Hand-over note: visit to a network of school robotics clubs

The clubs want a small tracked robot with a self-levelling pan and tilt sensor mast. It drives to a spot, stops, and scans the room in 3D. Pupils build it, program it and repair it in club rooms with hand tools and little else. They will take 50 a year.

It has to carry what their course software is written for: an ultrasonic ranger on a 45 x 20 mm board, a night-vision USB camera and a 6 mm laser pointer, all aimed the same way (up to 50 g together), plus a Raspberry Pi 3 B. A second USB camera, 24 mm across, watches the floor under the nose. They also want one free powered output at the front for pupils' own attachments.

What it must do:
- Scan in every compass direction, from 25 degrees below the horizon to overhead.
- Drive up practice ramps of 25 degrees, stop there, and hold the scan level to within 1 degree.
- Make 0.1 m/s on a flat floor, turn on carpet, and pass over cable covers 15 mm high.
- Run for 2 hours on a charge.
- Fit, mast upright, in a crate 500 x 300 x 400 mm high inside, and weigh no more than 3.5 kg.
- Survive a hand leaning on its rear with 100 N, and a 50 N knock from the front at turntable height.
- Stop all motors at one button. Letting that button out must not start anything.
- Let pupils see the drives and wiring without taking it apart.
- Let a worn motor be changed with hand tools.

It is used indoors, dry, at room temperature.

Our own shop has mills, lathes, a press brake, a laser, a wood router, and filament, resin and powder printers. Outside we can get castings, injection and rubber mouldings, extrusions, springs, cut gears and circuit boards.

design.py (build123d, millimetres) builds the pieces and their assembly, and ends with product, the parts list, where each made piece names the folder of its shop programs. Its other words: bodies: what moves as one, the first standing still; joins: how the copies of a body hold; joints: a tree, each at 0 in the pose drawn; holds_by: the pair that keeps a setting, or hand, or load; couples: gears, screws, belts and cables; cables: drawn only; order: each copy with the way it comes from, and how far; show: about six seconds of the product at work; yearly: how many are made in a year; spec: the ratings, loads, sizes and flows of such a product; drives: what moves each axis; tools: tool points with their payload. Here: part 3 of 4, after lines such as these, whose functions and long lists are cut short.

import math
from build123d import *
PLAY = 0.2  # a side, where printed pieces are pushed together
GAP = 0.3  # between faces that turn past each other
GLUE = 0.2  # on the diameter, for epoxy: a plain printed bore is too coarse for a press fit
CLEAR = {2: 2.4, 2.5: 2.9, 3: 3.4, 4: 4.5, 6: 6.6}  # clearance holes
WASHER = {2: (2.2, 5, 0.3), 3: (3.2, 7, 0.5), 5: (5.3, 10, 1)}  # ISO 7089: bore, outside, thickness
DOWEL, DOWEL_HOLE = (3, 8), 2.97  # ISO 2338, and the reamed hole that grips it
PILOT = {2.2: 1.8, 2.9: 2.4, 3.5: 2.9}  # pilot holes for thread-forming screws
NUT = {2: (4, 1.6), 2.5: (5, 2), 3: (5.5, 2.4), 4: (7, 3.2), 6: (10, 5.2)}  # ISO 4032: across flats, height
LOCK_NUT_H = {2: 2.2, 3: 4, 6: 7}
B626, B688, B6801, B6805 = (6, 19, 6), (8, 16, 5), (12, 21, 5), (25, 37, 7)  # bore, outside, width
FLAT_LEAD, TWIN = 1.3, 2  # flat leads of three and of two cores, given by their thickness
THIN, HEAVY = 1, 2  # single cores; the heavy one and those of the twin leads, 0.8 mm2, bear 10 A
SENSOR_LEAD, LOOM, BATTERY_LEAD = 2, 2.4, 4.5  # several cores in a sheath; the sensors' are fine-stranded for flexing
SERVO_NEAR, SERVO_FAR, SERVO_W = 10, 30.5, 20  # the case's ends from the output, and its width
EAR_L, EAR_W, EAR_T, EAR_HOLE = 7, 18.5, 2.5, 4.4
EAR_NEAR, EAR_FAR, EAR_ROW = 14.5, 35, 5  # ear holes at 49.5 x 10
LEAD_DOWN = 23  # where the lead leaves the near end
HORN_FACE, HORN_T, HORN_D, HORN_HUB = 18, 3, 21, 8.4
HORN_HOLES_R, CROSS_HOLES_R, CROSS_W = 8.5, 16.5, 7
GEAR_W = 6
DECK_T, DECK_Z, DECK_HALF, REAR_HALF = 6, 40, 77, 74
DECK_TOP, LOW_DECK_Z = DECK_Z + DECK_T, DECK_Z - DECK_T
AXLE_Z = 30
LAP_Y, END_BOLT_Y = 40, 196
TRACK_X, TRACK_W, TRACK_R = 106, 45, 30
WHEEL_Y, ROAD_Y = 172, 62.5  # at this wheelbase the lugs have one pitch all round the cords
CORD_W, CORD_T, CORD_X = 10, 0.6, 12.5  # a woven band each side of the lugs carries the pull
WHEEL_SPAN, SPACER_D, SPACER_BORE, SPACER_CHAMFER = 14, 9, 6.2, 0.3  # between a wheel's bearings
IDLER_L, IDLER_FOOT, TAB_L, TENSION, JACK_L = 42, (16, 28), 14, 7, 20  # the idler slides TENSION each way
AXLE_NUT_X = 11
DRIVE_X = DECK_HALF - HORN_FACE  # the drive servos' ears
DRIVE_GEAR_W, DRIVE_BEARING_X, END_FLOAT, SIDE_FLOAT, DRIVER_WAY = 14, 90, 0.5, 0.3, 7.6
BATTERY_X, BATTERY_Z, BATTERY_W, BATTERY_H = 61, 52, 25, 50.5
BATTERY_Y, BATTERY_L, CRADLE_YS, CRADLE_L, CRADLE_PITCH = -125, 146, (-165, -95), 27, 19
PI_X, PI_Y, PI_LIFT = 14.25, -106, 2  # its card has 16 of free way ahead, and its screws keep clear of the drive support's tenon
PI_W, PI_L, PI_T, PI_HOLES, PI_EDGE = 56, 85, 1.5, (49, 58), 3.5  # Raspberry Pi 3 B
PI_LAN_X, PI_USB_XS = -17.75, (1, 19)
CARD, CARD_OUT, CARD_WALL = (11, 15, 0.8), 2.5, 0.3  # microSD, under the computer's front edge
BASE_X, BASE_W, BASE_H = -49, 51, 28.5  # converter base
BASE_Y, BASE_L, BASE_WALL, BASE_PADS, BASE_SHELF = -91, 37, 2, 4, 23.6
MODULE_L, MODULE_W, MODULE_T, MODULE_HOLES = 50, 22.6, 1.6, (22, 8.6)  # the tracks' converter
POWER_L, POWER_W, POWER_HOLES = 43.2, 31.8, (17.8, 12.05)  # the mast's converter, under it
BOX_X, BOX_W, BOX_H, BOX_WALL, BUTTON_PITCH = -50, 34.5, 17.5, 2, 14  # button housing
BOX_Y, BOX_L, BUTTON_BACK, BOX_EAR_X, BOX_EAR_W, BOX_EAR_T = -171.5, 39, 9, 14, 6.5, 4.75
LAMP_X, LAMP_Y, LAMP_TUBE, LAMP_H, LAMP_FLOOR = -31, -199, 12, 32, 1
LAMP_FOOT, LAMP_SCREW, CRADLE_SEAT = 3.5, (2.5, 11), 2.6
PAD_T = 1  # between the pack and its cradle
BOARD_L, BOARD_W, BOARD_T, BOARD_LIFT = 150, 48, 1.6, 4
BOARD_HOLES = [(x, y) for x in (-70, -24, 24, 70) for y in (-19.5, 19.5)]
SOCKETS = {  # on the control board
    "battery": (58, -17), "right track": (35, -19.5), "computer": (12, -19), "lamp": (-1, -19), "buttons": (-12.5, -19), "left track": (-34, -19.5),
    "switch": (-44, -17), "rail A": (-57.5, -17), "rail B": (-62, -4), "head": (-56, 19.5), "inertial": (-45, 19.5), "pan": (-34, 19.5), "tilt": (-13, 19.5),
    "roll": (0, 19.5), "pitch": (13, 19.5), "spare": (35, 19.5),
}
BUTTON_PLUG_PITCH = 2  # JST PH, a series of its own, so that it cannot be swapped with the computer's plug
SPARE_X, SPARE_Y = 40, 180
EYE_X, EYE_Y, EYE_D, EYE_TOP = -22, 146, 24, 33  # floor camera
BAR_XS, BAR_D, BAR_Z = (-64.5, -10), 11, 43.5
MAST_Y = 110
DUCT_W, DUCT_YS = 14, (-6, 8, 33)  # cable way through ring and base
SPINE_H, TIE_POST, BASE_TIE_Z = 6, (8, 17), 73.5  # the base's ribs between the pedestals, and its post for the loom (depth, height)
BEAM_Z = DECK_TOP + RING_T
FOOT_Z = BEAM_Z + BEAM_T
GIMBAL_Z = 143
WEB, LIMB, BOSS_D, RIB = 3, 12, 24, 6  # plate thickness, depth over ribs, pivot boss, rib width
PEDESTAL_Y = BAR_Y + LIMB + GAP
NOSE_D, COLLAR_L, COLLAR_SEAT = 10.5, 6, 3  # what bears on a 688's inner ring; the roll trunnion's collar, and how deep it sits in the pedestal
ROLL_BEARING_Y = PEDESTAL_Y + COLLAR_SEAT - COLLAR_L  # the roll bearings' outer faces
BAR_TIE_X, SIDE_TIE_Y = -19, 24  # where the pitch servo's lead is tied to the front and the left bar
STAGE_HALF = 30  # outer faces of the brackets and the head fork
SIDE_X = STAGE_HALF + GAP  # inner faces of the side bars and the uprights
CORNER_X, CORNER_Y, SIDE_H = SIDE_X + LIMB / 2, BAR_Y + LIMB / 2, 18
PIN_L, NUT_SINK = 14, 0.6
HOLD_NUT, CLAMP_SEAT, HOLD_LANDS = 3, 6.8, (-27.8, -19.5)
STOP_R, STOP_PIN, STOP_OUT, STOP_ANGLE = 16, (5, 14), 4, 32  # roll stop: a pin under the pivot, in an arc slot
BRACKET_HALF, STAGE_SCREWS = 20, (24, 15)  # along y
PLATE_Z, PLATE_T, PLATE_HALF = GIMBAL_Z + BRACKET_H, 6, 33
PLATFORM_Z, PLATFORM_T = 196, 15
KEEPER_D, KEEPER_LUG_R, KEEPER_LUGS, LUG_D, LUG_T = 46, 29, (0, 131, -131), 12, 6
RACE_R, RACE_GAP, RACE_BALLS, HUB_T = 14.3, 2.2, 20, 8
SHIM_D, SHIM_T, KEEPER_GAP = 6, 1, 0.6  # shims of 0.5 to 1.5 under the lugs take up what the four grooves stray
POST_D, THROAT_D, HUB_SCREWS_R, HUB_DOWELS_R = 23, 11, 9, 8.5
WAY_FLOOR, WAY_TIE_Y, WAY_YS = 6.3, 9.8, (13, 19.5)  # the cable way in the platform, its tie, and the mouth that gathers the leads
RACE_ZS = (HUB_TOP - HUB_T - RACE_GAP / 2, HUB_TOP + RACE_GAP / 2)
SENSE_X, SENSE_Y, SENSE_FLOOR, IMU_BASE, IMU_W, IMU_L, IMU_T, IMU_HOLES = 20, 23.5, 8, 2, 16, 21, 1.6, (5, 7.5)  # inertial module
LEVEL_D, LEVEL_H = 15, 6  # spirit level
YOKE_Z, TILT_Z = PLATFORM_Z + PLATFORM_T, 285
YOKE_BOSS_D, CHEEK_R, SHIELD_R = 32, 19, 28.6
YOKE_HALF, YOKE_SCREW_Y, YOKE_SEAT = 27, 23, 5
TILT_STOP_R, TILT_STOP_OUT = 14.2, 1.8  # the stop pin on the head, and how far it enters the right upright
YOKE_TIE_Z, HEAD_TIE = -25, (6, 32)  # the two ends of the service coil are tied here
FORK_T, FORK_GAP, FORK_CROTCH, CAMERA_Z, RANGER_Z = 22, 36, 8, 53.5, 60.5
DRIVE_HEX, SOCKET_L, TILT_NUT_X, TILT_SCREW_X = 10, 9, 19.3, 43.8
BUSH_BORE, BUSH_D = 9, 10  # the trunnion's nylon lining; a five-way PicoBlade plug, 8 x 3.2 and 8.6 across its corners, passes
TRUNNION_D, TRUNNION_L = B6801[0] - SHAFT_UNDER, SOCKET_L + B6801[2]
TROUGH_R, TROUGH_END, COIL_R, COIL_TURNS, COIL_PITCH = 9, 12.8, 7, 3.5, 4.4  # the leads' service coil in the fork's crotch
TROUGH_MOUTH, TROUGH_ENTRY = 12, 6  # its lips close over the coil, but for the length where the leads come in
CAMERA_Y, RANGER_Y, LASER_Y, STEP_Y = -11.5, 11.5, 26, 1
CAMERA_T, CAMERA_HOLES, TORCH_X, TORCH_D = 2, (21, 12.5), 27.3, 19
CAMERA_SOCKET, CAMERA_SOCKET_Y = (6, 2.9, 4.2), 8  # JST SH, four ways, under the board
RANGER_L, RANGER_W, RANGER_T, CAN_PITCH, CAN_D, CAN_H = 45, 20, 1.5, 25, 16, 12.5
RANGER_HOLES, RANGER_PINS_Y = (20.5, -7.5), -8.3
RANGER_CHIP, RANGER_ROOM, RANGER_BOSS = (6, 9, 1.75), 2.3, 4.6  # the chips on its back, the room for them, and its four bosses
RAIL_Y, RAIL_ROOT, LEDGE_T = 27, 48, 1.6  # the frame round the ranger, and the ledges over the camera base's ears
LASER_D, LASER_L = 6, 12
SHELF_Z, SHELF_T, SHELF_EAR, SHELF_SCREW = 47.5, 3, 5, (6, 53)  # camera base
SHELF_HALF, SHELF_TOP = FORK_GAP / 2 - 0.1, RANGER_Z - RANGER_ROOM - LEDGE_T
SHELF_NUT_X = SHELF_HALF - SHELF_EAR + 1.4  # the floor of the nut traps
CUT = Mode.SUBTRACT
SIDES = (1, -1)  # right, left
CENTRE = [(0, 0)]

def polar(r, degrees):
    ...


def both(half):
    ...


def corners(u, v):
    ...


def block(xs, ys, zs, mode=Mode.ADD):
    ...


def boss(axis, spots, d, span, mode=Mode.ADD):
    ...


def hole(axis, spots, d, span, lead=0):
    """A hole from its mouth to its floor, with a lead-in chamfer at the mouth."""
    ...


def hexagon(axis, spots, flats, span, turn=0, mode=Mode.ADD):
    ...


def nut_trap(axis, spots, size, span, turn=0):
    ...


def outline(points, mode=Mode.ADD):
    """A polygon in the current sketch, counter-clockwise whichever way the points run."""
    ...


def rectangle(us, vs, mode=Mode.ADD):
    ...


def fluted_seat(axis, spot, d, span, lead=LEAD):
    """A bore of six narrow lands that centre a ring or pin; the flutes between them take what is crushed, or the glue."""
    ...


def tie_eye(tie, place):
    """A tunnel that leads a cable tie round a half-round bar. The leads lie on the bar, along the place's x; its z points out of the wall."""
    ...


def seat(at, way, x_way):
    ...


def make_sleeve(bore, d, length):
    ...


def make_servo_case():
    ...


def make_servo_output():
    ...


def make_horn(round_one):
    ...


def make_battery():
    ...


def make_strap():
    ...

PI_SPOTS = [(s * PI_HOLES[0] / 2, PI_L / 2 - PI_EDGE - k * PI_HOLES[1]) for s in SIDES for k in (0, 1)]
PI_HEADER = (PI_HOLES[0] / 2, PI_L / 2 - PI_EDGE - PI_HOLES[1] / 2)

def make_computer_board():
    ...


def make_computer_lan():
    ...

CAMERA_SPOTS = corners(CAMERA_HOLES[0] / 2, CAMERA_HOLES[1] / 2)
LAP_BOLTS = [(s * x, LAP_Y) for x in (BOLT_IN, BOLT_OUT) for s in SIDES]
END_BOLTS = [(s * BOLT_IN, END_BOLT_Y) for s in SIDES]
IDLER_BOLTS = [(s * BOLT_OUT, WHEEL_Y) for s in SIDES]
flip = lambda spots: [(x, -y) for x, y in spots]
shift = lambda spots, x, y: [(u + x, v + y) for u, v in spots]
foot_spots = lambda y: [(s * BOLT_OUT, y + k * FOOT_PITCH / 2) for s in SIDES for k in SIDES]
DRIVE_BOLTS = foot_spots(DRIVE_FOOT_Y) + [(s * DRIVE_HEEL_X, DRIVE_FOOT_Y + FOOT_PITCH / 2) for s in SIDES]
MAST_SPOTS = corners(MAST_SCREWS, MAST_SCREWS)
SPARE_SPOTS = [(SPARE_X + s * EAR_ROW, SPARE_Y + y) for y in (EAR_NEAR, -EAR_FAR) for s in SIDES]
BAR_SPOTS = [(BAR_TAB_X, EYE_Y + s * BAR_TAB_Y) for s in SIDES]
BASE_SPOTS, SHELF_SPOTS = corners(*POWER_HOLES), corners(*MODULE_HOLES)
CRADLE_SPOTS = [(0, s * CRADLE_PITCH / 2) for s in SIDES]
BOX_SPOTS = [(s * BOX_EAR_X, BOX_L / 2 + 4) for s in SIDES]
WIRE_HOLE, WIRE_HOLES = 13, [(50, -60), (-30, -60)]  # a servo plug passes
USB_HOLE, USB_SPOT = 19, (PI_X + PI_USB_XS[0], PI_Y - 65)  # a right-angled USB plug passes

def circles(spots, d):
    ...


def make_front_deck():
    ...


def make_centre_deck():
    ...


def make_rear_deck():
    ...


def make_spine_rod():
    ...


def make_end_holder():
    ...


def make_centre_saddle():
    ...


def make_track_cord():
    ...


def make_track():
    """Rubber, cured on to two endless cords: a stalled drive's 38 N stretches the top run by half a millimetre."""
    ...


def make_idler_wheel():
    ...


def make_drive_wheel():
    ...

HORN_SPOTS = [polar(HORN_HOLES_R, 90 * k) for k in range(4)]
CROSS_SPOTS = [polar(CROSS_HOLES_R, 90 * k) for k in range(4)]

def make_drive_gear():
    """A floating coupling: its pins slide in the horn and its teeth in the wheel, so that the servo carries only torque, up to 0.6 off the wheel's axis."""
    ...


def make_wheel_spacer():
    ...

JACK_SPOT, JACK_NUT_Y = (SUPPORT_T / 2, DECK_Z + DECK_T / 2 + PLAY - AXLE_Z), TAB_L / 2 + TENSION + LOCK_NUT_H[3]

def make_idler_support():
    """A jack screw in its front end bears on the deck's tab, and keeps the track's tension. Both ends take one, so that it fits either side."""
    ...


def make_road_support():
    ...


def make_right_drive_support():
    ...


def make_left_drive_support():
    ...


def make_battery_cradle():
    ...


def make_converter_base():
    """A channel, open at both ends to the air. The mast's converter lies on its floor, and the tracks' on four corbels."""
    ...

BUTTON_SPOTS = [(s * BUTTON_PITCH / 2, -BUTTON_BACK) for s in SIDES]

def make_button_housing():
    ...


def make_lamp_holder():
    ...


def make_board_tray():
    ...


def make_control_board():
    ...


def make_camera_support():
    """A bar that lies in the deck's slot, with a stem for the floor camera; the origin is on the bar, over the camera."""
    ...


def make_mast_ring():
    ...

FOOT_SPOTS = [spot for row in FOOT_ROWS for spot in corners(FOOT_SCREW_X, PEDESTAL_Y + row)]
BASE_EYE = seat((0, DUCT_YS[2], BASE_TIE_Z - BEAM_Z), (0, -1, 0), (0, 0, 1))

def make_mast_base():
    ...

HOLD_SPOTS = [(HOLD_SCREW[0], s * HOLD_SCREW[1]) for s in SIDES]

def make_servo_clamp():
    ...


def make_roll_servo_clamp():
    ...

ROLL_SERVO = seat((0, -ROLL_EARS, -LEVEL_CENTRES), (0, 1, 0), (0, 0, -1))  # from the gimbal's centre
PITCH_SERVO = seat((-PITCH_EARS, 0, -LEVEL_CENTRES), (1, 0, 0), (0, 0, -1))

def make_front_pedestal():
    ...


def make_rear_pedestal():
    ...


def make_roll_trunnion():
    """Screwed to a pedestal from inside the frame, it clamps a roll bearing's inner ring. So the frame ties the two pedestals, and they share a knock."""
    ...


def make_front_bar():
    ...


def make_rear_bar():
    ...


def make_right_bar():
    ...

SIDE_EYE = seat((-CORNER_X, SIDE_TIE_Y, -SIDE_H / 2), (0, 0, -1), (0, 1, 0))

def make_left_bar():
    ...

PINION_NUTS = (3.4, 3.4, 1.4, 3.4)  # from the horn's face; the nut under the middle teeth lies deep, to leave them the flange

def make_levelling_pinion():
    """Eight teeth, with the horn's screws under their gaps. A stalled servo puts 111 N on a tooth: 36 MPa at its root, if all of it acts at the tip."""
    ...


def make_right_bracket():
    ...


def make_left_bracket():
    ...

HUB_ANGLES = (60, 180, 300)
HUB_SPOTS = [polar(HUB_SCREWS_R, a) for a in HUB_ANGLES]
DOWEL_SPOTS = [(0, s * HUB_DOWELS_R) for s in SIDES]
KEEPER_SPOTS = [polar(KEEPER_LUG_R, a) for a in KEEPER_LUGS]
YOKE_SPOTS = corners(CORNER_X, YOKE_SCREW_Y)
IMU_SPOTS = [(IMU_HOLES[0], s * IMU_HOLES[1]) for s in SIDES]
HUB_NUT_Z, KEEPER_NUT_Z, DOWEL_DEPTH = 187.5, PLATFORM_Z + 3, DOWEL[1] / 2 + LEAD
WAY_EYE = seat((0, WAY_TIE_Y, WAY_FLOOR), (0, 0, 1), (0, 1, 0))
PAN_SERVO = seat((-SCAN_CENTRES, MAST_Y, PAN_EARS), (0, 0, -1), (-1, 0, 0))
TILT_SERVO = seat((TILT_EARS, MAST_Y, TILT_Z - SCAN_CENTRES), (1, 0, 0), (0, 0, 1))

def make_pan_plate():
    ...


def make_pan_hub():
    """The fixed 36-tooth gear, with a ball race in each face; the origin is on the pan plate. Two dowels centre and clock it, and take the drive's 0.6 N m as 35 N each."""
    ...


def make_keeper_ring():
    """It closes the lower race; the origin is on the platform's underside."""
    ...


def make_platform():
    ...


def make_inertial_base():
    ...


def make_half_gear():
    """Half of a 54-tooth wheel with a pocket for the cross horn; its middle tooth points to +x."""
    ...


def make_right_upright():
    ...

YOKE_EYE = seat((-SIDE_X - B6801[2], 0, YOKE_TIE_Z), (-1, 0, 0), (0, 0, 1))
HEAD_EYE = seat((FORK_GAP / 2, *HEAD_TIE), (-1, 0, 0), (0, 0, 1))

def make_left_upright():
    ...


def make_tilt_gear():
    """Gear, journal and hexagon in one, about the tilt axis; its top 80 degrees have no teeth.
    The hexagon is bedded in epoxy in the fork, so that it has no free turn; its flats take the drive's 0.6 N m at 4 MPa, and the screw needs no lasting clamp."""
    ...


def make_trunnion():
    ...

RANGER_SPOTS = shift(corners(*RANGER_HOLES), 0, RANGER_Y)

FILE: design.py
def make_head_fork():
    half, inner = FORK_T / 2, FORK_GAP / 2
    edge, floor = RANGER_Y + RANGER_W / 2 + GAP, RANGER_Z - RANGER_ROOM
    with BuildPart() as fork:
        with BuildSketch(Plane.YZ):
            Circle(half)
            rectangle(both(half), (0, CAMERA_Z))
            outline([(STEP_Y, RAIL_ROOT), (half, RAIL_ROOT), (RAIL_Y, RANGER_Z - WEB), (RAIL_Y, RANGER_Z), (STEP_Y, RANGER_Z)])
        extrude(amount=STAGE_HALF, both=True)
        with BuildSketch(Plane.XZ):
            with Locations((0, FORK_CROTCH + inner)):
                Circle(inner)
            rectangle(both(inner), (FORK_CROTCH + inner, RANGER_Z))
        extrude(amount=RAIL_Y, both=True, mode=CUT)
        block(both(inner), (edge, RAIL_Y), (RANGER_Z - WEB, RANGER_Z))  # the bridge between the arms, ahead of the ranger
        for side in SIDES:
            boss("x", CENTRE, YOKE_BOSS_D, (side * (STAGE_HALF - WEB), side * STAGE_HALF))
            boss("x", CENTRE, 14.5, (side * STAGE_HALF, side * SIDE_X))
            block((side * (SHELF_HALF - SHELF_EAR), side * inner), (STEP_Y, half), (SHELF_TOP, floor))  # it keeps the camera base from turning
        with BuildSketch(Plane.XY.offset(RANGER_Z)), Locations((0, LASER_Y)):  # the laser's clip
            Circle(LASER_D)
        extrude(amount=-LASER_L / 2)
        hole("z", [(0, LASER_Y)], LASER_D + GLUE, (RANGER_Z, RANGER_Z - LASER_L / 2))
        block(both(2), (LASER_Y, LASER_Y + LASER_D), (RANGER_Z - LASER_L / 2, RANGER_Z), CUT)
        with BuildSketch(Plane.XY.offset(floor)):  # the ranger stands on four bosses, clear of the parts on its back
            rectangle(both(RANGER_L / 2 + 1), (STEP_Y, edge))
            circles(RANGER_SPOTS, RANGER_BOSS)
        extrude(amount=RANGER_ROOM, mode=CUT)
        hole("z", RANGER_SPOTS, PILOT[2.2], (RANGER_Z, RANGER_Z - 5.6))
        hole("x", [SHELF_SCREW], CLEAR[2], both(STAGE_HALF))
        hexagon("x", CENTRE, DRIVE_HEX + GLUE, (SIDE_X, SIDE_X - SOCKET_L), mode=CUT)
        hole("x", CENTRE, DRIVE_HEX + GLUE, (SIDE_X, SIDE_X - 1), 1)
        hole("x", CENTRE, CLEAR[3], (SIDE_X, TROUGH_END))
        trap = (TILT_NUT_X - LOCK_NUT_H[3] - GAP, TILT_NUT_X)
        nut_trap("x", CENTRE, 3, trap, 30)
        block(trap, both(NUT[3][0] / 2 + PLAY / 2), (-half, 0), CUT)
        hole("x", [(0, TILT_STOP_R)], DOWEL[0] + GLUE, (STAGE_HALF, SIDE_X + TILT_STOP_OUT - DOWEL[1]), 0.3)
        fluted_seat("x", (0, 0), B6801[0], (-SIDE_X, SOCKET_L - SIDE_X), 0.3)
        hole("x", CENTRE, BUSH_BORE, (-inner, -SIDE_X), 1)  # cable way
        hole("x", CENTRE, 2 * TROUGH_R, (-inner, TROUGH_END))  # the service coil is wound in through a mouth narrower than itself
        block((-inner, TROUGH_END), both(TROUGH_MOUTH / 2), (0, FORK_CROTCH + inner), CUT)
        block((TROUGH_END - TROUGH_ENTRY, TROUGH_END), (0, TROUGH_R), (0, FORK_CROTCH + inner), CUT)
        tie_eye("Pair tie", HEAD_EYE)
    return fork.part


def make_camera_base():
    """About the tilt axis: the camera stands on its four bosses, and its ears are screwed between the fork's arms."""
    inner, posts = SHELF_HALF, shift(CAMERA_SPOTS, 0, CAMERA_Y)
    with BuildPart() as base:
        with BuildSketch(Plane.XY.offset(SHELF_Z)):
            rectangle(both(CAMERA_HOLES[0] / 2), (posts[1][1] - 4.5, 0))
            rectangle(both(inner), (-FORK_T / 2, FORK_T / 2))
            rectangle(both(5.6), (-7, FORK_T / 2), CUT)
        extrude(amount=SHELF_T)
        boss("z", posts, 9, (SHELF_Z, CAMERA_Z))
        for side in SIDES:
            with BuildSketch(Plane.YZ.offset(side * inner)):
                with Locations((SHELF_SCREW[0], (SHELF_Z + SHELF_TOP) / 2)):
                    RectangleRounded(8, SHELF_TOP - SHELF_Z, 2)
            extrude(amount=-side * SHELF_EAR)
        hole("z", posts, CLEAR[2], (CAMERA_Z, SHELF_Z))
        hole("x", [SHELF_SCREW], CLEAR[2], both(inner))
        nut_trap("x", [SHELF_SCREW], 2, both(SHELF_NUT_X))
    return base.part


# ================================================================ the build, step by step
# Each step gives a piece, the body that carries it, its places and the way it comes from.
# Screws have no locking patch, and run free. The decks' M6 are drawn to 0.6 N m (500 N, 12 MPa under the head), and then locked with a drop that is safe on acrylic.
# The axle screws are locked by their nylon nuts alone, and get 0.6 N m more than it takes to run them down.
# The tilt gear's screw and the pan hub's have nylon nuts. Screws in brass inserts are locked with a drop: the drive servos' at 0.5 N m, the roll trunnions' at 1 N m.
# Horns sit on their splines, held by the centre screw. The tracks' converter is set to 6 V on the bench.
X, Y, Z = Vector(1, 0, 0), Vector(0, 1, 0), Vector(0, 0, 1)
PLACES, BODIES, JOINS = {}, {"chassis": []}, []
NAME = {1: "right", -1: "left"}
GIMBAL, PLATFORM, HEAD = Pos(0, MAST_Y, GIMBAL_Z), Pos(0, MAST_Y, PLATFORM_Z), Pos(0, MAST_Y, TILT_Z)
MAST = Pos(0, MAST_Y, 0)


def put(piece, body, places, way=None, travel=40, **more):
    """One step. Without a way the copies come along their own z, as screws and nuts do."""
    places = places if isinstance(places, list) else [places]
    known = PLACES.setdefault(piece, [])
    names = [f"{piece}-{len(known) + k + 1}" for k in range(len(places))]
    known += places
    BODIES.setdefault(body, []).extend(names)
    if more:
        return {"put": names, **more}
    return {"put": names, "from": [round(v, 6) for v in way or Plane(places[0]).z_dir], "travel": travel}


def last(piece):
    return f"{piece}-{len(PLACES[piece])}"


def joined(step, to, how):
    JOINS.extend([name, last(to), how] for name in step["put"])
    return step


def together(*steps):
    """The parts of one bought unit, put as one."""
    return {**steps[0], "put": [name for step in steps for name in step["put"]]}


def group(name, steps, way, travel=80):
    return [{"group": name, "steps": steps}, {"put": ["@" + name], "from": list(way), "travel": travel}]


def up(spots, z, frame=Pos(), turn=0):
    return [frame * Pos(x, y, z) * Rot(0, 0, turn) for x, y in spots]


def down(spots, z, frame=Pos(), turn=0):
    return [place * Rot(180, 0, 0) for place in up(spots, z, frame, turn)]


def bearing(number, place, inner, outer, housing, how="glue"):
    """A ball bearing that stands on its seat's floor and comes along its own z. Its outer ring is glued, or pushed into a fluted seat."""
    return together(joined(put(f"Bearing {number} outer", outer, place), housing, how), put(f"Bearing {number} inner", inner, place))


SERVOS = {}


def servo(name, kind, place, body, output, way, travel=60):
    step = together(put(f"{kind} case", body, place, way, travel), put(f"{kind} output", output, place))
    SERVOS[name] = step["put"]
    return step


def bolted(spots, length, under, head=DECK_TOP):
    return [put(f"Screw M6x{length}", "chassis", up(spots, head)), put("Flange nut M6", "chassis", down(spots, under))]


def deck_steps():
    inner, outer = LAP_BOLTS[:2] + flip(LAP_BOLTS[:2]), LAP_BOLTS[2:] + flip(LAP_BOLTS[2:])
    keel = [Pos(0, s * END_BOLT_Y, AXLE_Z) * Rot(0, 0, 90 - 90 * s) for s in SIDES]
    return [
        put("Centre deck", "chassis", Pos(0, 0, LOW_DECK_Z)),
        put("Front deck", "chassis", Pos(0, 0, DECK_Z)),
        put("Rear deck", "chassis", Pos(0, 0, DECK_Z)),
        *bolted(outer, 18, LOW_DECK_Z),
        put("Spine rod", "chassis", Pos(0, 0, AXLE_Z) * Rot(90, 0, 0), -Z),
        put("Centre saddle", "chassis", [Pos(0, s * LAP_Y, AXLE_Z) for s in SIDES], -Z),
        *bolted(inner, 25, LOW_DECK_Z - DECK_T),
        put("End holder", "chassis", keel[0], Y),
        put("End holder", "chassis", keel[1], -Y),
        *bolted(END_BOLTS + flip(END_BOLTS[:1]), 18, LOW_DECK_Z),
        put("Lamp holder", "chassis", Pos(LAMP_X, LAMP_Y, DECK_TOP)),
        *bolted(flip(END_BOLTS[1:]), 20, LOW_DECK_Z, DECK_TOP + LAMP_FLOOR),
        put("Screw M3x10", "chassis", up(shift([LAMP_SCREW], LAMP_X, LAMP_Y), DECK_TOP + LAMP_FOOT)),
        joined(put("Wire saddle", "chassis", down([(-29, BASE_Y), (41.5, -78)], DECK_Z)), "Rear deck", "glue"),
        joined(put("Wire saddle", "chassis", down([(-29, 0)], LOW_DECK_Z)), "Centre deck", "glue"),
        joined(put("Lamp", "chassis", Pos(LAMP_X, LAMP_Y, DECK_TOP + LAMP_H - 0.5)), "Lamp holder", "glue"),
    ]


BOARD_TOP = DECK_Z + BOARD_LIFT + BOARD_T
PI_TOP = DECK_TOP + PI_LIFT + PI_T
PORTS_Y = PI_Y - PI_L / 2 - 2
STACK_ZS = (DECK_TOP + BASE_PADS, DECK_TOP + BASE_SHELF)
BOX = Pos(BOX_X, BOX_Y, DECK_TOP)
SWITCH = BOX * seat((0, BOX_L / 2, BOX_H / 2), Y, -X)
BUTTONS = {"start button": up(BUTTON_SPOTS[:1], BOX_H, BOX)[0], "stop button": up(BUTTON_SPOTS[1:], BOX_H, BOX)[0]}
SPARE_SERVO = seat((SPARE_X, SPARE_Y, DECK_TOP + EAR_T), -Z, Y)

def equipment_steps():
    pi, stack = shift(PI_SPOTS, PI_X, PI_Y), shift(BASE_SPOTS, BASE_X, BASE_Y)
    slot = Pos(PI_X, PI_Y + PI_L / 2, PI_TOP - PI_T)
    on_computer = {
        "network jack": [(PI_X + PI_LAN_X, PORTS_Y)], "USB jack": [(PI_X + x, PORTS_Y) for x in PI_USB_XS],
        "header": shift([PI_HEADER], PI_X, PI_Y), "chip": [(PI_X + 3, PI_Y + 12)], "HDMI jack": [(PI_X - PI_W / 2 - 1, PI_Y + 10.5)],
        "ribbon socket": [(PI_X - 16.5, PI_Y - 2.5), (PI_X, PI_Y + 38.5)],
    }
    steps = [
        put("Board tray", "chassis", Pos(0, 0, DECK_Z)),
        put("Control board", "chassis", Pos(0, 0, BOARD_TOP - BOARD_T)),
        put("Screw M3x16", "chassis", up(BOARD_HOLES, BOARD_TOP)),
        put("Nut M3", "chassis", down(BOARD_HOLES, LOW_DECK_Z)),
        put("Spacer 2", "chassis", up(pi, DECK_TOP)),
        together(
            put("Computer board", "chassis", Pos(PI_X, PI_Y, PI_TOP - PI_T)),
            *[joined(put(f"Computer {part}", "chassis", up(spots, PI_TOP)), "Computer board", "solder") for part, spots in on_computer.items()],
            joined(put("Computer card socket", "chassis", slot), "Computer board", "solder"),
        ),
        put("Screw M2.5x10", "chassis", up(pi, PI_TOP)),
        joined(put("Memory card", "chassis", slot * Pos(0, CARD_OUT - CARD[1] / 2, -CARD_WALL - CARD[2]), path=[[0, CARD[1], 0], [0, 0, 40]]), "Computer card socket", "press"),
        put("Converter base", "chassis", Pos(BASE_X, BASE_Y, DECK_TOP)),
        put("Mast converter", "chassis", Pos(BASE_X, BASE_Y, STACK_ZS[0]), -X, 60),
        put("Screw M2x16", "chassis", up(stack, STACK_ZS[0] + MODULE_T)),
        put("Nut M2", "chassis", down(stack, DECK_Z)),
        put("Converter", "chassis", Pos(BASE_X, BASE_Y, STACK_ZS[1])),
        put("Tapping screw 2.2x6.5", "chassis", up(shift(SHELF_SPOTS, BASE_X, BASE_Y), STACK_ZS[1] + MODULE_T)),
    ]
    controls = [put("Button housing", "chassis", BOX)]
    for name, place in BUTTONS.items():
        controls += [together(put("Button body", "chassis", place), put("Button plunger", name, place)), put("Button nut", "chassis", down(CENTRE, -BOX_WALL, place, 30))]
    controls.append(together(joined(put("Switch housing", "chassis", SWITCH), "Button housing", "snap"), put("Switch rocker", "main switch", SWITCH)))
    steps += [*group("controls", controls, Z), put("Screw M3x10", "chassis", up(BOX_SPOTS, BOX_EAR_T, BOX))]
    for y in CRADLE_YS:
        cradle = Pos(BATTERY_X, y, DECK_TOP)
        steps += [
            put("Battery cradle", "chassis", cradle),
            put("Dome screw M3x8", "chassis", up(CRADLE_SPOTS, CRADLE_SEAT, cradle)),
            joined(put("Cradle pad", "chassis", Pos(BATTERY_X, y, BATTERY_Z - PAD_T)), "Battery cradle", "glue"),
        ]
    return steps + [
        put("Camera support", "chassis", Pos(EYE_X, EYE_Y, BAR_Z)),
        put("Screw M3x12", "chassis", up(BAR_SPOTS, DECK_TOP + 2.5)),
        put("Nut M3", "chassis", down(BAR_SPOTS, DECK_Z)),
        put("Floor camera", "chassis", Pos(EYE_X, EYE_Y, EYE_TOP), -Z),
        put("Screw M4x16", "chassis", Pos(EYE_X, EYE_Y, EYE_TOP + 11)),
        servo("spare", "Servo", SPARE_SERVO, "chassis", "spare output", Z),
        put("Screw M3x12", "chassis", up(SPARE_SPOTS, DECK_TOP + EAR_T)),
        put("Nut M3", "chassis", down(SPARE_SPOTS, DECK_Z)),
    ]


WHEELS = {"idler": WHEEL_Y, "front road wheel": ROAD_Y, "rear road wheel": -ROAD_Y}
DRIVE_SERVOS = {s: seat((s * DRIVE_X, -WHEEL_Y, AXLE_Z), s * X, -Y) for s in SIDES}
RUNS_ON = {}


def track_steps(side):
    name, out, motor = NAME[side], side * X, DRIVE_SERVOS[side]
    drive, title, ear = f"{name} track", NAME[side].title(), [(-EAR_FAR, s * EAR_ROW) for s in SIDES]
    mine = lambda spots: [p for p in spots if p[0] * side > 0]
    axle = lambda y, x=TRACK_X: seat((side * x, y, AXLE_Z), out, -Y)
    screwed = lambda spots: [put("Screw M4x12", "chassis", up(mine(spots), DECK_TOP)), put("Nut M4", "chassis", down(mine(spots), LOW_DECK_Z + NUT[4][1]))]
    jack = lambda y, way: seat((side * (DECK_HALF + JACK_SPOT[0]), WHEEL_Y + y, AXLE_Z + JACK_SPOT[1]), way, Z)
    steps = [
        *group(f"{name} drive", [
            put(f"{title} drive support", "chassis", Pos(side * DECK_HALF, -WHEEL_Y, AXLE_Z)),
            joined(put("Insert M4", "chassis", down(ear, EAR_T, motor)), f"{title} drive support", "press"),
            bearing(6805, axle(-WHEEL_Y, DRIVE_BEARING_X), drive, "chassis", f"{title} drive support"),
            joined(put("Drive wheel", drive, axle(-WHEEL_Y)), "Bearing 6805 inner", "glue"),
            *group(f"{name} drive servo", [
                servo(drive, "Track servo", motor, "chassis", drive, -out),
                put("Round horn", drive, motor),
                put("Horn screw", drive, motor * Pos(0, 0, HORN_FACE)),
                *group(f"{name} drive gear", [
                    put("Drive gear", drive, motor * Pos(0, 0, HORN_FACE)),
                    joined(put("Pin 2x8", drive, up(HORN_SPOTS, HORN_FACE - HORN_T, motor), -out), "Drive gear", "glue"),
                ], out),
            ], -out),
            put("Screw M4x10", "chassis", down(ear, 0, motor)),
        ], -Z),
        *screwed(DRIVE_BOLTS),
    ]
    RUNS_ON[drive] = last("Drive wheel")
    for wheel, y in WHEELS.items():
        body, support = f"{name} {wheel}", Pos(side * DECK_HALF, y, AXLE_Z) * Rot(0, 0, 90 - 90 * side)
        steps += group(f"{body} support", [
            put("Idler support" if wheel == "idler" else "Road support", "chassis", support),
            put("Lock nut M6", "chassis", seat((side * (DECK_HALF + AXLE_NUT_X), y, AXLE_Z), -out, Z), -Z),
        ], out)
        if wheel == "idler":
            steps += [
                put("Lock nut M3", "chassis", jack(JACK_NUT_Y, -Y), path=[[0, -LOCK_NUT_H[3] - GAP, 0], list(out * 20)]),
                put("Set screw M3x20", "chassis", jack(TAB_L / 2 + JACK_L, Y)),
                *bolted(mine(IDLER_BOLTS), 18, LOW_DECK_Z),
            ]
        else:
            steps += screwed(foot_spots(y))
        steps += group(body, [
            put("Idler wheel", body, axle(y)),
            bearing(626, down(CENTRE, -WHEEL_SPAN / 2, axle(y))[0], "chassis", body, "Idler wheel"),
            put("Wheel spacer", "chassis", axle(y, TRACK_X - WHEEL_SPAN / 2)),
            bearing(626, axle(y, TRACK_X + WHEEL_SPAN / 2), "chassis", body, "Idler wheel"),
        ], out)
        steps.append(put("Screw M6x40", "chassis", axle(y, TRACK_X + WHEEL_SPAN / 2 + B626[2]), travel=60))
        RUNS_ON[body] = last("Idler wheel")
    # The endless track is rolled on with the idler slid back (14 of slack), and jacked to about 20 N a run
    track = put("Track", "chassis", Pos(side * TRACK_X, 0, AXLE_Z))
    cords = put("Track cord", "chassis", [Pos(side * TRACK_X + s * CORD_X, 0, AXLE_Z) for s in SIDES], in_place="wound")
    return steps + [{"group": f"{name} belt", "steps": [track, joined(cords, "Track", "overmould")]}, {"put": [f"@{name} belt"], "in_place": "wound"}]


def head_steps():
    posts = shift(CAMERA_SPOTS, 0, CAMERA_Y)
    steps = [
        put("Head fork", "head", HEAD),
        put("Lock nut M3", "head", HEAD * seat((TILT_NUT_X, 0, 0), -X, Z), -Z),
        joined(put("Pin 3x8", "head", HEAD * seat((SIDE_X + TILT_STOP_OUT - DOWEL[1], 0, TILT_STOP_R), X, Y)), "Head fork", "glue"),
        joined(put("Trunnion", "head", HEAD * seat((SOCKET_L - SIDE_X, 0, 0), -X, Y)), "Head fork", "glue"),
        joined(put("Cable bush", "head", HEAD * seat((SOCKET_L - SIDE_X, 0, 0), -X, Y)), "Trunnion", "glue"),
        put("Camera base", "head", HEAD, -Y),
    ]
    for side in SIDES:
        steps += [
            put("Screw M2x20", "head", HEAD * seat((side * STAGE_HALF, *SHELF_SCREW), side * X, Y)),
            put("Nut M2", "head", HEAD * seat((side * SHELF_NUT_X, *SHELF_SCREW), -side * X, Y), path=[[-side * 4.6, 0, 0], [0, 40, 0]]),
        ]
    return steps + [
        together(put("Camera", "head", HEAD * Pos(0, CAMERA_Y, CAMERA_Z)), put("Camera lens", "head", HEAD * Pos(0, CAMERA_Y, CAMERA_Z + 19))),
        put("Screw M2x12", "head", up(posts, CAMERA_Z + CAMERA_T, HEAD)),
        put("Nut M2", "head", down(posts, SHELF_Z, HEAD), path=[[0, 0, -6], [0, -40, 0]]),
        together(
            put("Ranger board", "head", HEAD * Pos(0, RANGER_Y, RANGER_Z)),
            put("Ranger can", "head", up([(s * CAN_PITCH / 2, RANGER_Y) for s in SIDES], RANGER_Z + RANGER_T, HEAD)),
        ),
        put("Tapping screw 2.2x6.5", "head", up(RANGER_SPOTS, RANGER_Z + RANGER_T, HEAD)),
        joined(put("Laser", "head", HEAD * Pos(0, LASER_Y, RANGER_Z - LASER_L / 2)), "Head fork", "glue"),
    ]


def half_gear_steps(name, motor, turn):
    body = f"{name} drive"
    return [
        *group(f"{name} half gear", [
            put("Cross horn", body, motor),
            put("Half gear", body, motor * Pos(0, 0, HORN_FACE - HORN_T) * Rot(0, 0, turn)),
            put("Screw M2x6", body, up(CROSS_SPOTS, HORN_FACE - HORN_T + GEAR_W, motor)),
        ], Plane(motor).z_dir),
        put("Horn screw", body, motor * Pos(0, 0, HORN_FACE)),
    ]


def yoke_steps():
    JOINS.append(["Tilt gear-1", "Head fork-1", "glue"])
    return [
        put("Right upright", "turntable", HEAD),
        bearing(6801, HEAD * seat((SIDE_X + B6801[2], 0, 0), -X, Y), "head", "turntable", "Right upright", "press"),
        servo("tilt", "Servo", TILT_SERVO, "turntable", "tilt drive", -X),
        put("Tapping screw 3.5x9.5", "turntable", down([(EAR_NEAR, s * EAR_ROW) for s in SIDES], 0, TILT_SERVO)),
        put("Tilt gear", "head", HEAD, X),
        *group("head", head_steps(), -X),
        put("Washer M3", "head", HEAD * seat((TILT_SCREW_X, 0, 0), X, Y)),
        put("Screw M3x30", "head", HEAD * seat((TILT_SCREW_X + WASHER[3][2], 0, 0), X, Y)),
        *group("left upright", [
            put("Left upright", "turntable", HEAD),
            bearing(6801, HEAD * seat((-SIDE_X - B6801[2], 0, 0), X, Y), "head", "turntable", "Left upright", "press"),
        ], -X),
        *half_gear_steps("tilt", TILT_SERVO, 0),
    ]


def turntable_steps():
    # The grooves are rolled smooth with the balls and then filled with stiff grease, which holds the balls while the race is closed.
    # The balls roll round at half the turntable's speed
    balls = lambda z: put("Ball", "stage", up([polar(RACE_R, 360 * k / RACE_BALLS) for k in range(RACE_BALLS)], z, MAST))
    sense = PLATFORM * Pos(SENSE_X, SENSE_Y, SENSE_FLOOR)
    return [
        put("Platform", "turntable", PLATFORM),
        put("Nut M3", "turntable", up(KEEPER_SPOTS, KEEPER_NUT_Z, MAST)),
        servo("pan", "Servo", PAN_SERVO, "turntable", "pan drive", Z),
        put("Tapping screw 3.5x9.5", "turntable", down([(-EAR_FAR, s * EAR_ROW) for s in SIDES], 0, PAN_SERVO)),
        put("Inertial base", "turntable", sense),
        put("Inertial module", "turntable", sense * Pos(0, 0, IMU_BASE)),
        put("Tapping screw 2.9x9.5", "turntable", up(IMU_SPOTS, IMU_BASE + IMU_T, sense)),
        joined(put("Spirit level", "turntable", PLATFORM * Pos(SENSE_X, -SENSE_Y, PLATFORM_T - LEVEL_H)), "Platform", "glue"),
        *group("yoke", yoke_steps(), Z),
        put("Screw M3x16", "turntable", down(YOKE_SPOTS, YOKE_SEAT, PLATFORM)),
        *[put("Nut M3", "turntable", up([(x, y)], YOKE_Z + WEB, MAST, 30), path=[[0, 0, 4], [0, 2 * y, 0]]) for x, y in YOKE_SPOTS],
        *half_gear_steps("pan", PAN_SERVO, 180),
        *group("ball race", [
            put("Keeper ring", "turntable", PLATFORM),
            put("Race shim", "turntable", up(KEEPER_SPOTS, -SHIM_T, PLATFORM)),
            balls(RACE_ZS[0]),
            put("Pan hub", "stage", MAST * Pos(0, 0, PLATE_Z + PLATE_T)),
            put("Lock nut M2", "stage", [MAST * Rot(0, 0, a) * Pos(HUB_SCREWS_R, 0, HUB_NUT_Z) * Rot(0, 0, 30) for a in HUB_ANGLES]),
            balls(RACE_ZS[1]),
        ], -Z),
        put("Screw M3x12", "turntable", down(KEEPER_SPOTS, -LUG_T, PLATFORM)),
    ]


def levelling_steps(name, body, motor, clamp):
    """Pinion on its horn, horn on the servo, and the servo clamped in its holder."""
    gear, (across, ahead, below) = f"{name} pinion", (Plane(motor).y_dir, Plane(motor).z_dir, Plane(motor).x_dir)
    slots = [motor * Rot(0, 0, 90 * k) * Pos(HORN_HOLES_R, 0, HORN_FACE + floor) for k, floor in enumerate(PINION_NUTS)]
    return [
        *[put("Nut M2", body, up([(x, y)], HOLD_NUT, motor, 30), path=[list(across * -y), list(below * 30)]) for x, y in HOLD_SPOTS],
        *group(f"{name} servo", [
            servo(name, "Servo", motor, body, gear, ahead),
            *group(gear, [
                put("Levelling pinion", gear, motor * Pos(0, 0, HORN_FACE)),
                *[put("Nut M2", gear, slot, Plane(slot).x_dir) for slot in slots],
                put("Round horn", gear, motor, -ahead),
                put("Screw M2x8", gear, down(HORN_SPOTS, HORN_FACE - HORN_T, motor)),
            ], ahead),
            put("Horn screw", gear, motor * Pos(0, 0, HORN_FACE)),
        ], -ahead),
        put(clamp, body, motor, -ahead),
        put("Screw M2x12", body, down(HOLD_SPOTS, -CLAMP_SEAT, motor)),
    ]


def roll_pivot_steps(name, way):
    """A cross bar, with its pedestal screwed on through the bearing."""
    bar, post, at = f"{name} bar", f"{name} pedestal", lambda y: GIMBAL * seat(way * y, -way, Z)
    steps = [
        put(post, "chassis", GIMBAL),
        joined(put("Insert M5", "chassis", at(PEDESTAL_Y + COLLAR_SEAT)), post, "press"),
        put("Roll trunnion", "chassis", at(PEDESTAL_Y + COLLAR_SEAT)),
    ]
    if name == "Rear":
        steps.append(joined(put("Pin 5x14", "chassis", GIMBAL * seat((0, STOP_OUT - STOP_PIN[1] - PEDESTAL_Y, -STOP_R), Y, Z)), post, "glue"))
    return group(f"{name.lower()} pivot", [
        *steps,
        *group(bar.lower(), [put(bar, "gimbal", GIMBAL), bearing(688, at(ROLL_BEARING_Y), "chassis", "gimbal", bar, "press")], -way),
        put("Washer M5", "chassis", at(ROLL_BEARING_Y - B688[2])),
        put("Screw M5x18", "chassis", at(ROLL_BEARING_Y - B688[2] - WASHER[5][2])),
    ], way)


def mast_steps():
    pin = lambda way, face, body, member: joined(put("Pin 8x14", body, GIMBAL * seat(way * (face + B688[2] - PIN_L), way, Z)), member, "glue")
    pivot = lambda way, face, inner, outer, member: bearing(688, GIMBAL * seat(way * (face + B688[2]), -way, Z), inner, outer, member, "press")
    stage, corner = corners(*STAGE_SCREWS), corners(CORNER_X, CORNER_Y)
    return [
        *turntable_steps(),
        *group("stage", [
            put("Pan plate", "stage", MAST * Pos(0, 0, PLATE_Z)),
            joined(joined(put("Pin 3x8", "stage", up(DOWEL_SPOTS, PLATE_Z + PLATE_T - DOWEL[1] / 2, MAST)), "Pan plate", "press"), "Pan hub", "press"),
            put("Right bracket", "stage", GIMBAL, -Z),
            put("Left bracket", "stage", GIMBAL, -Z),
            put("Screw M3x12", "stage", up(stage, PLATE_Z + PLATE_T, MAST)),
            *[put("Nut M3", "stage", down([(x, y)], PLATE_Z - WEB, MAST, 30), path=[[0, 0, -4], [x, 0, 0]]) for x, y in stage],
            pin(X, SIDE_X, "stage", "Right bracket"),
            pin(-X, SIDE_X, "stage", "Left bracket"),
        ], -Z),
        put("Washer M2", "stage", down(HUB_SPOTS, PLATE_Z, MAST), travel=80),
        put("Screw M2x16", "stage", down(HUB_SPOTS, PLATE_Z - WASHER[2][2], MAST), travel=80),
        *group("right bar", [put("Right bar", "gimbal", GIMBAL), pivot(X, SIDE_X, "stage", "gimbal", "Right bar")], X),
        *group("left bar", [put("Left bar", "gimbal", GIMBAL), pivot(-X, SIDE_X, "stage", "gimbal", "Left bar")], -X),
        *levelling_steps("pitch", "gimbal", GIMBAL * PITCH_SERVO, "Servo clamp"),
        *roll_pivot_steps("Front", Y),
        *roll_pivot_steps("Rear", -Y),
        put("Screw M3x20", "gimbal", up(corner, SIDE_H / 2, GIMBAL), travel=25),
        put("Nut M3", "gimbal", down(corner, NUT_SINK - SIDE_H / 2, GIMBAL)),
        *levelling_steps("roll", "chassis", GIMBAL * ROLL_SERVO, "Roll servo clamp"),
        *group("mast base", [put("Mast base", "chassis", MAST * Pos(0, 0, BEAM_Z)), put("Nut M4", "chassis", up(MAST_SPOTS, BEAM_Z + 4.5, MAST, 30))], -Z),
        put("Screw M3x12", "chassis", down(FOOT_SPOTS, BEAM_Z + 3.5, MAST)),
        *[put("Nut M3", "chassis", up([(x, y)], FOOT_Z + WEB, MAST), path=[[0, 0, 4], [3 * x, 0, 0]]) for x, y in FOOT_SPOTS],
    ]


def tie_steps():
    """Each moving length of lead is tied at both its ends, so that no joint pulls on a plug or a solder joint."""
    ties = [
        ("Pair tie", "head", HEAD * HEAD_EYE, "Head fork"),  # the tilt's service coil
        ("Pair tie", "turntable", HEAD * YOKE_EYE, "Left upright"),
        ("Loom tie", "turntable", PLATFORM * WAY_EYE, "Platform"),  # the loom through pan, pitch and roll
        ("Loom tie", "chassis", MAST * Pos(0, 0, BEAM_Z) * BASE_EYE, "Mast base"),
        ("Lead tie", "gimbal", GIMBAL * SIDE_EYE, "Left bar"),  # the pitch servo's lead, clear of the gears; it joins the loom at the base
        ("Bar tie", "gimbal", GIMBAL * seat((BAR_TIE_X, CORNER_Y, -RIB / 2), -Z, X), "Front bar"),
    ]
    return [joined(put(tie, body, place, in_place="tied"), piece, "tie") for tie, body, place, piece in ties]


ORDER = [
    *deck_steps(),
    *equipment_steps(),
    *track_steps(1),
    *track_steps(-1),
    put("Mast ring", "chassis", MAST * Pos(0, 0, DECK_TOP)),
    *group("mast", mast_steps(), Z),
    put("Screw M4x20", "chassis", down(MAST_SPOTS, DECK_Z, MAST)),
    *tie_steps(),
    put("Battery", "chassis", Pos(BATTERY_X, BATTERY_Y, BATTERY_Z)),
    # Each strap is threaded under its cradle and cinched on the pack, which it holds lengthwise by friction (about 50 N for a pack of 3.5 N)
    put("Battery strap", "chassis", [Pos(BATTERY_X, y, BATTERY_Z) for y in CRADLE_YS], in_place="tied"),
]


def copies(name, piece):
    return [place * piece for place in PLACES[name]]


# ================================================================ cables
# Leads pass the trunnion and the pan hub with their plugs on: the camera's by its SH end, the others by their ends for the control board.
# Only the lamp's contacts are pushed into their plug after threading.
OVER = BOARD_TOP + 12  # where leads turn above their plugs
ON_DECK, UNDER_DECK = DECK_TOP + 1.3, LOW_DECK_Z - 0.5


def cable(d, *legs):
    """A cable along legs of (body, corners), each corner rounded to a little over three diameters."""
    stations = [(body, Vector(p)) for body, points in legs for p in points]
    ways = [(b - a).normalized() for (_, a), (_, b) in zip(stations, stations[1:])]
    through = [(*stations[0], ways[0])]
    for (body, corner), before, after in zip(stations[1:], ways, ways[1:]):
        reach = 3.15 * d * math.tan(math.radians(before.get_angle(after)) / 2)
        through += [(body, corner - before * reach, before), (body, corner + after * reach, after)] if reach > 0.3 else [(body, corner, after)]
    through.append((*stations[-1], ways[-1]))
    return {"d": d, "finish": "black rubber", "through": [[body, [round(v, 2) for v in p], [round(v, 3) for v in way]] for body, p, way in through]}


def plug(socket, aside=0, height=OVER):
    """The last two corners of a lead that ends on the control board."""
    x, y = SOCKETS[socket]
    return [(x + aside, y, height), (x + aside, y, BOARD_TOP)]


def on_mast(*points):
    return [(x, MAST_Y + y, z) for x, y, z in points]


def exit_of(motor, length=5.5):
    """A servo's lead, from its case to its first corner."""
    return [tuple((motor * Pos(SERVO_NEAR + x, 0, -LEAD_DOWN)).position) for x in (-0.5, length)]


# The mast's loom: three round leads side by side, and the flat ones in a row on top. Between its two ties it has 150 of free length to twist and bend in.
WAY_Z, WAY_Y = PLATFORM_Z + WAY_FLOOR + SENSOR_LEAD / 2, WAY_YS[1] - SENSOR_LEAD / 2 - PLAY
RISER_X, RISER_Y = 14.5, DUCT_YS[2] - SENSOR_LEAD / 2  # it hangs behind the front pedestal's ring, beside the window


def in_loom(d, lane):
    """A lead's place in the loom: across it, and up from the round leads."""
    return lane * SENSOR_LEAD, 0 if d == SENSOR_LEAD else (SENSOR_LEAD + FLAT_LEAD) / 2


def riser(d, lane, over=OVER):
    """Through the tie on the mast's base, down its duct and back along the deck."""
    x, row = in_loom(d, lane)
    y, z = RISER_Y - row, ON_DECK + row
    return [*on_mast((x, y, BASE_TIE_Z + 7), (x, y, BASE_TIE_Z - 7 + row / 2), (x, -row / 3, z)), (x, 42, z), (x, 27, over)]


def mast_cable(d, lane, top, end, over=OVER):
    """Through the tie in the platform, and down through the pan hub and the middle of the gimbal, where the joints only bend and twist it."""
    x, row = in_loom(d, lane)
    y = FLAT_LEAD / 2 - row
    return cable(
        d, *top, ("turntable", on_mast((x, WAY_Y - row, WAY_Z + row), (x, y, WAY_Z + row))), ("stage", on_mast((x, y, PLATE_Z - 8))), ("gimbal", on_mast((x, y, GIMBAL_Z - row / 2))),
        ("chassis", on_mast((RISER_X + x, RISER_Y - row, 117 - row / 2), (RISER_X + x, RISER_Y - row, 98)) + riser(d, lane, over) + end),
    )


def service_coil(side):
    """The corners of one of two leads that lie coiled side by side about the tilt axis, and then draw in to the trunnion.
    At the ends of the tilt the coil has a tenth more or fewer turns, so that the leads bend a little and need not twist."""
    step, count, square = COIL_PITCH / 4, round(4 * COIL_TURNS) + side, [(1, -1), (-1, -1), (-1, 1), (1, 1)]
    first = TROUGH_END - 2.6 + side * step
    coil = [(first - (k + 0.5) * step, square[k % 4][0] * COIL_R, square[k % 4][1] * COIL_R) for k in range(count)]
    return [(first, COIL_R, 14), *coil, (coil[-1][0] - 3, side * 9.5, side * COIL_R), (-20, side * SENSOR_LEAD / 2, 0), (-26, side * SENSOR_LEAD / 2, 0)]


def head_legs(start, side):
    """From the head through the tie on its right arm, the service coil, the trunnion and the tie in the left upright, and along the platform."""
    y, arm, web = side * SENSOR_LEAD / 2, (FORK_GAP - SENSOR_LEAD) / 2, -SIDE_X - B6801[2] - SENSOR_LEAD / 2
    in_head = [start, (0, start[1], 41.5), (arm, HEAD_TIE[0] + y, 41.5), (arm, HEAD_TIE[0] + y, 25), *service_coil(side)]
    beside, low = 13.2 + y, YOKE_Z + 4.5 + y  # it passes the pan servo, and stays under the head's sweep
    return [
        ("head", on_mast(*[(u, v, TILT_Z + w) for u, v, w in in_head])),
        ("turntable", on_mast(
            (web - 2, y, TILT_Z), (web - 2, y, TILT_Z - 11), (web, y, TILT_Z + YOKE_TIE_Z + 5), (web, y, 248.2 + 0.4 * y), (web, beside, 235 + 0.4 * y), (web, beside, low),
            (-25, beside, low), (-14 + y, WAY_Y, low),
        )),
    ]


def from_controls(d, start, lane, y, end):
    """Out of the button housing's side and forward between the converters and the computer."""
    return cable(d, ("chassis", [start, (start[0], start[1], ON_DECK), (-36, y, ON_DECK), (lane, y, ON_DECK), (lane, -70, ON_DECK), (lane, -50, OVER), *end]))


def converter_leads(length, z, socket, lane):
    """Out to the rail on the left, in from the stop transistor on the right."""
    ends = [(BASE_X + s * (length / 2 - 0.5), BASE_X + s * (MODULE_L / 2 + 6.5), OVER + lane + 1.5 * (s + 1), 4 * s) for s in SIDES]
    return [cable(TWIN, ("chassis", [(x, BASE_Y + 2.5, z + 5), (out, BASE_Y + 2.5, z + 5), (out, -62, high), *plug(socket, aside, high)])) for x, out, high, aside in ends]


def button_lead(k):
    """Two cores a button, each from its own tag."""
    tag = BUTTONS["stop button" if k < 2 else "start button"] * Pos(1.5 * SIDES[1 - k % 2], 0, -10.5)
    return from_controls(THIN, tuple(tag.position), -18.3 + 1.1 * k, -174.3 - 1.1 * k, plug("buttons", BUTTON_PLUG_PITCH * (k - 1.5)))


def track_lead(side, socket, way):
    start = exit_of(DRIVE_SERVOS[side])
    x, y = way
    return cable(FLAT_LEAD, ("chassis", [*start, (side * 28, start[1][1], 36), (side * 29, -105, UNDER_DECK), (x, y, UNDER_DECK), (x, y, DECK_TOP + 4), (x, -42, DECK_TOP + 4), *plug(socket)]))


def lamp_lead(side):
    leg, lane = LAMP_X + 1.25 * side, -27 + 0.7 * side
    return cable(THIN, ("chassis", [
        (leg, LAMP_Y, DECK_TOP + LAMP_H - 4), (leg, LAMP_Y, UNDER_DECK), (lane, -178, UNDER_DECK), (lane, -60, UNDER_DECK), (lane, -60, OVER + 2), *plug("lamp", 1.25 * side, OVER + 2),
    ]))


def laser_lead(side):
    """It is spliced to two cores of the head's loom."""
    pins = (3.8 * side, RANGER_Y + RANGER_PINS_Y)
    return cable(THIN, ("head", on_mast((side, LASER_Y, TILT_Z + RANGER_Z - LASER_L / 2), (side, LASER_Y, TILT_Z + 49), (*pins, TILT_Z + 49), (*pins, TILT_Z + RANGER_Z - 8))))


PAN_LEAD, TILT_LEAD, PITCH_LEAD, SPARE_LEAD = exit_of(PAN_SERVO), exit_of(TILT_SERVO, 4.5), exit_of(GIMBAL * PITCH_SERVO, 4.5), exit_of(SPARE_SERVO)
SIDE_LEAD_Z, BAR_LEAD_Z = GIMBAL_Z - (SIDE_H + FLAT_LEAD) / 2, GIMBAL_Z - (RIB + FLAT_LEAD) / 2
USB_X, CAMERA_PORT, USB_Z, TAB_Y = USB_SPOT[0], PI_X + PI_USB_XS[1], PI_TOP + 3.6, BOX_Y + BOX_L / 2 - 18
CABLES = [
    cable(BATTERY_LEAD, ("chassis", [(BATTERY_X, BATTERY_Y + BATTERY_L / 2, 66), *plug("battery", height=66)])),
    *converter_leads(MODULE_L, STACK_ZS[1], "rail A", 6),
    *converter_leads(POWER_L, STACK_ZS[0], "rail B", 0.4),
    *[from_controls(HEAVY, (BOX_X - 7 * k, TAB_Y, DECK_TOP + BOX_H / 2), -22.4 + 2.1 * k, TAB_Y - 2.2 * k, plug("switch", 4 * k - 2)) for k in (0, 1)],
    *[button_lead(k) for k in range(4)],
    *[lamp_lead(side) for side in SIDES],
    cable(LOOM, ("chassis", [(PI_X + PI_HEADER[0], PI_Y + 35, PI_TOP + 6), (PI_X + PI_HEADER[0], PI_Y + 35, 64), *plug("computer", height=64)])),
    cable(LOOM, ("chassis", [
        (EYE_X, EYE_Y - EYE_D / 2, 28), (EYE_X, 120, 28), (-29, 60, 26), (-29, -60, 26), (-14, -86, 37.5), (10, -104, 37.5),
        (USB_X, -135, 34), (*USB_SPOT, 34), (*USB_SPOT, USB_Z), (USB_X, PORTS_Y + 0.5, USB_Z),
    ])),
    track_lead(1, "right track", WIRE_HOLES[0]),
    track_lead(-1, "left track", (WIRE_HOLES[1][0] - 1.5, WIRE_HOLES[1][1])),
    cable(FLAT_LEAD, ("chassis", [*SPARE_LEAD, (52.5, *SPARE_LEAD[1][1:]), (52.5, 135, DECK_TOP + 1), (45, 48, DECK_TOP + 1), (38, 32, OVER), *plug("spare")])),
    cable(FLAT_LEAD, ("chassis", [*exit_of(GIMBAL * ROLL_SERVO), *plug("roll")])),
    cable(FLAT_LEAD,
          ("gimbal", [*PITCH_LEAD, *on_mast(
              (PITCH_LEAD[1][0], 11, PITCH_LEAD[1][2]), (PITCH_LEAD[1][0], 11, 116), (-48, 12, 121), (-CORNER_X, 17, 122), (-CORNER_X, 17.7, SIDE_LEAD_Z),
              (-CORNER_X, 31, SIDE_LEAD_Z), (-29.5, CORNER_Y - 5, SIDE_LEAD_Z), (BAR_TIE_X - 5, CORNER_Y, BAR_LEAD_Z), (BAR_TIE_X + 6, CORNER_Y, BAR_LEAD_Z),
          )]),
          ("chassis", on_mast((-RISER_X + 2, CORNER_Y, 112), (-RISER_X + 2, RISER_Y, 96)) + riser(FLAT_LEAD, 0) + plug("pitch"))),
    mast_cable(FLAT_LEAD, -1, [("turntable", [*PAN_LEAD, *on_mast((-60.5, 11, 212), (-25, 11, 212), (-11, 15.5, 212))])], plug("pan")),
    mast_cable(FLAT_LEAD, 1, [("turntable", [*TILT_LEAD, *on_mast((10, 10.8, TILT_LEAD[1][2]), (10, 10.8, 216), (9, 16.5, 212))])], plug("tilt")),
    mast_cable(SENSOR_LEAD, 1, [("turntable", on_mast((12.5, WAY_Y, 210.9)))], plug("inertial", height=OVER + 2.5), OVER + 2.5),
    mast_cable(SENSOR_LEAD, 0, head_legs((0, RANGER_Y + RANGER_PINS_Y, RANGER_Z - 8), 1), plug("head", height=OVER + 5), OVER + 5),
    mast_cable(SENSOR_LEAD, -1, head_legs((0, CAMERA_Y + CAMERA_SOCKET_Y, CAMERA_Z - CAMERA_SOCKET[2]), -1), [
        (-10, 0, OVER + 8), (CAMERA_PORT, -125, USB_Z + 14.5), (CAMERA_PORT, USB_SPOT[1], USB_Z + 14.5), (CAMERA_PORT, USB_SPOT[1], USB_Z), (CAMERA_PORT, PORTS_Y + 0.5, USB_Z),
    ], OVER + 8),
    *[laser_lead(side) for side in SIDES],
]

if __name__ == "__main__":
    servo_case, servo_output = make_servo_case(), make_servo_output()
    assembly = Compound(children=[
        *copies("Front deck", make_front_deck()),  # Front deck
        *copies("Centre deck", make_centre_deck()),  # Centre deck
        *copies("Rear deck", make_rear_deck()),  # Rear deck
        *copies("Spine rod", make_spine_rod()),  # Spine rod
        *copies("Track", make_track()),  # Track

        *copies("Wheel spacer", make_wheel_spacer()),  # Wheel spacer
        *copies("Trunnion", make_trunnion()),  # Trunnion
        *copies("Cable bush", make_sleeve(BUSH_BORE, BUSH_D, TRUNNION_L)),  # Cable bush
        *copies("Roll trunnion", make_roll_trunnion()),  # Roll trunnion
        *copies("Control board", make_control_board()),  # Control board
        *copies("End holder", make_end_holder()),  # End holder
        *copies("Centre saddle", make_centre_saddle()),  # Centre saddle
        *copies("Idler wheel", make_idler_wheel()),  # Idler wheel
        *copies("Drive wheel", make_drive_wheel()),  # Drive wheel
        *copies("Idler support", make_idler_support()),  # Idler support
        *copies("Road support", make_road_support()),  # Road support
        *copies("Right drive support", make_right_drive_support()),  # Right drive support
        *copies("Left drive support", make_left_drive_support()),  # Left drive support
        *copies("Battery cradle", make_battery_cradle()),  # Battery cradle
        *copies("Converter base", make_converter_base()),  # Converter base
        *copies("Button housing", make_button_housing()),  # Button housing
        *copies("Lamp holder", make_lamp_holder()),  # Lamp holder
        *copies("Camera support", make_camera_support()),  # Camera support
        *copies("Mast ring", make_mast_ring()),  # Mast ring
        *copies("Drive gear", make_drive_gear()),  # Drive gear
        *copies("Levelling pinion", make_levelling_pinion()),  # Levelling pinion
        *copies("Half gear", make_half_gear()),  # Half gear
        *copies("Tilt gear", make_tilt_gear()),  # Tilt gear
        *copies("Board tray", make_board_tray()),  # Board tray
        *copies("Mast base", make_mast_base()),  # Mast base
        *copies("Front pedestal", make_front_pedestal()),  # Front pedestal
        *copies("Rear pedestal", make_rear_pedestal()),  # Rear pedestal
        *copies("Front bar", make_front_bar()),  # Front bar
        *copies("Rear bar", make_rear_bar()),  # Rear bar
        *copies("Right bar", make_right_bar()),  # Right bar
        *copies("Left bar", make_left_bar()),  # Left bar
        *copies("Servo clamp", make_servo_clamp()),  # Servo clamp
        *copies("Roll servo clamp", make_roll_servo_clamp()),  # Roll servo clamp
        *copies("Right bracket", make_right_bracket()),  # Right bracket
        *copies("Left bracket", make_left_bracket()),  # Left bracket
        *copies("Pan plate", make_pan_plate()),  # Pan plate
        *copies("Pan hub", make_pan_hub()),  # Pan hub
        *copies("Keeper ring", make_keeper_ring()),  # Keeper ring
        *copies("Platform", make_platform()),  # Platform
        *copies("Inertial base", make_inertial_base()),  # Inertial base
        *copies("Right upright", make_right_upright()),  # Right upright
        *copies("Left upright", make_left_upright()),  # Left upright
        *copies("Head fork", make_head_fork()),  # Head fork
        *copies("Camera base", make_camera_base()),  # Camera base
        *copies("Servo case", servo_case),  # Servo case
        *copies("Servo output", servo_output),  # Servo output
        *copies("Track servo case", servo_case),  # Track servo case
        *copies("Track servo output", servo_output),  # Track servo output
        *copies("Round horn", make_horn(True)),  # Round horn
        *copies("Cross horn", make_horn(False)),  # Cross horn
        *copies("Track cord", make_track_cord()),  # Track cord
        *copies("Battery", make_battery()),  # Battery
        *copies("Battery strap", make_strap()),  # Battery strap
        *copies("Computer board", make_computer_board()),  # Computer board
        *copies("Computer network jack", make_computer_lan()),  # Computer network jack
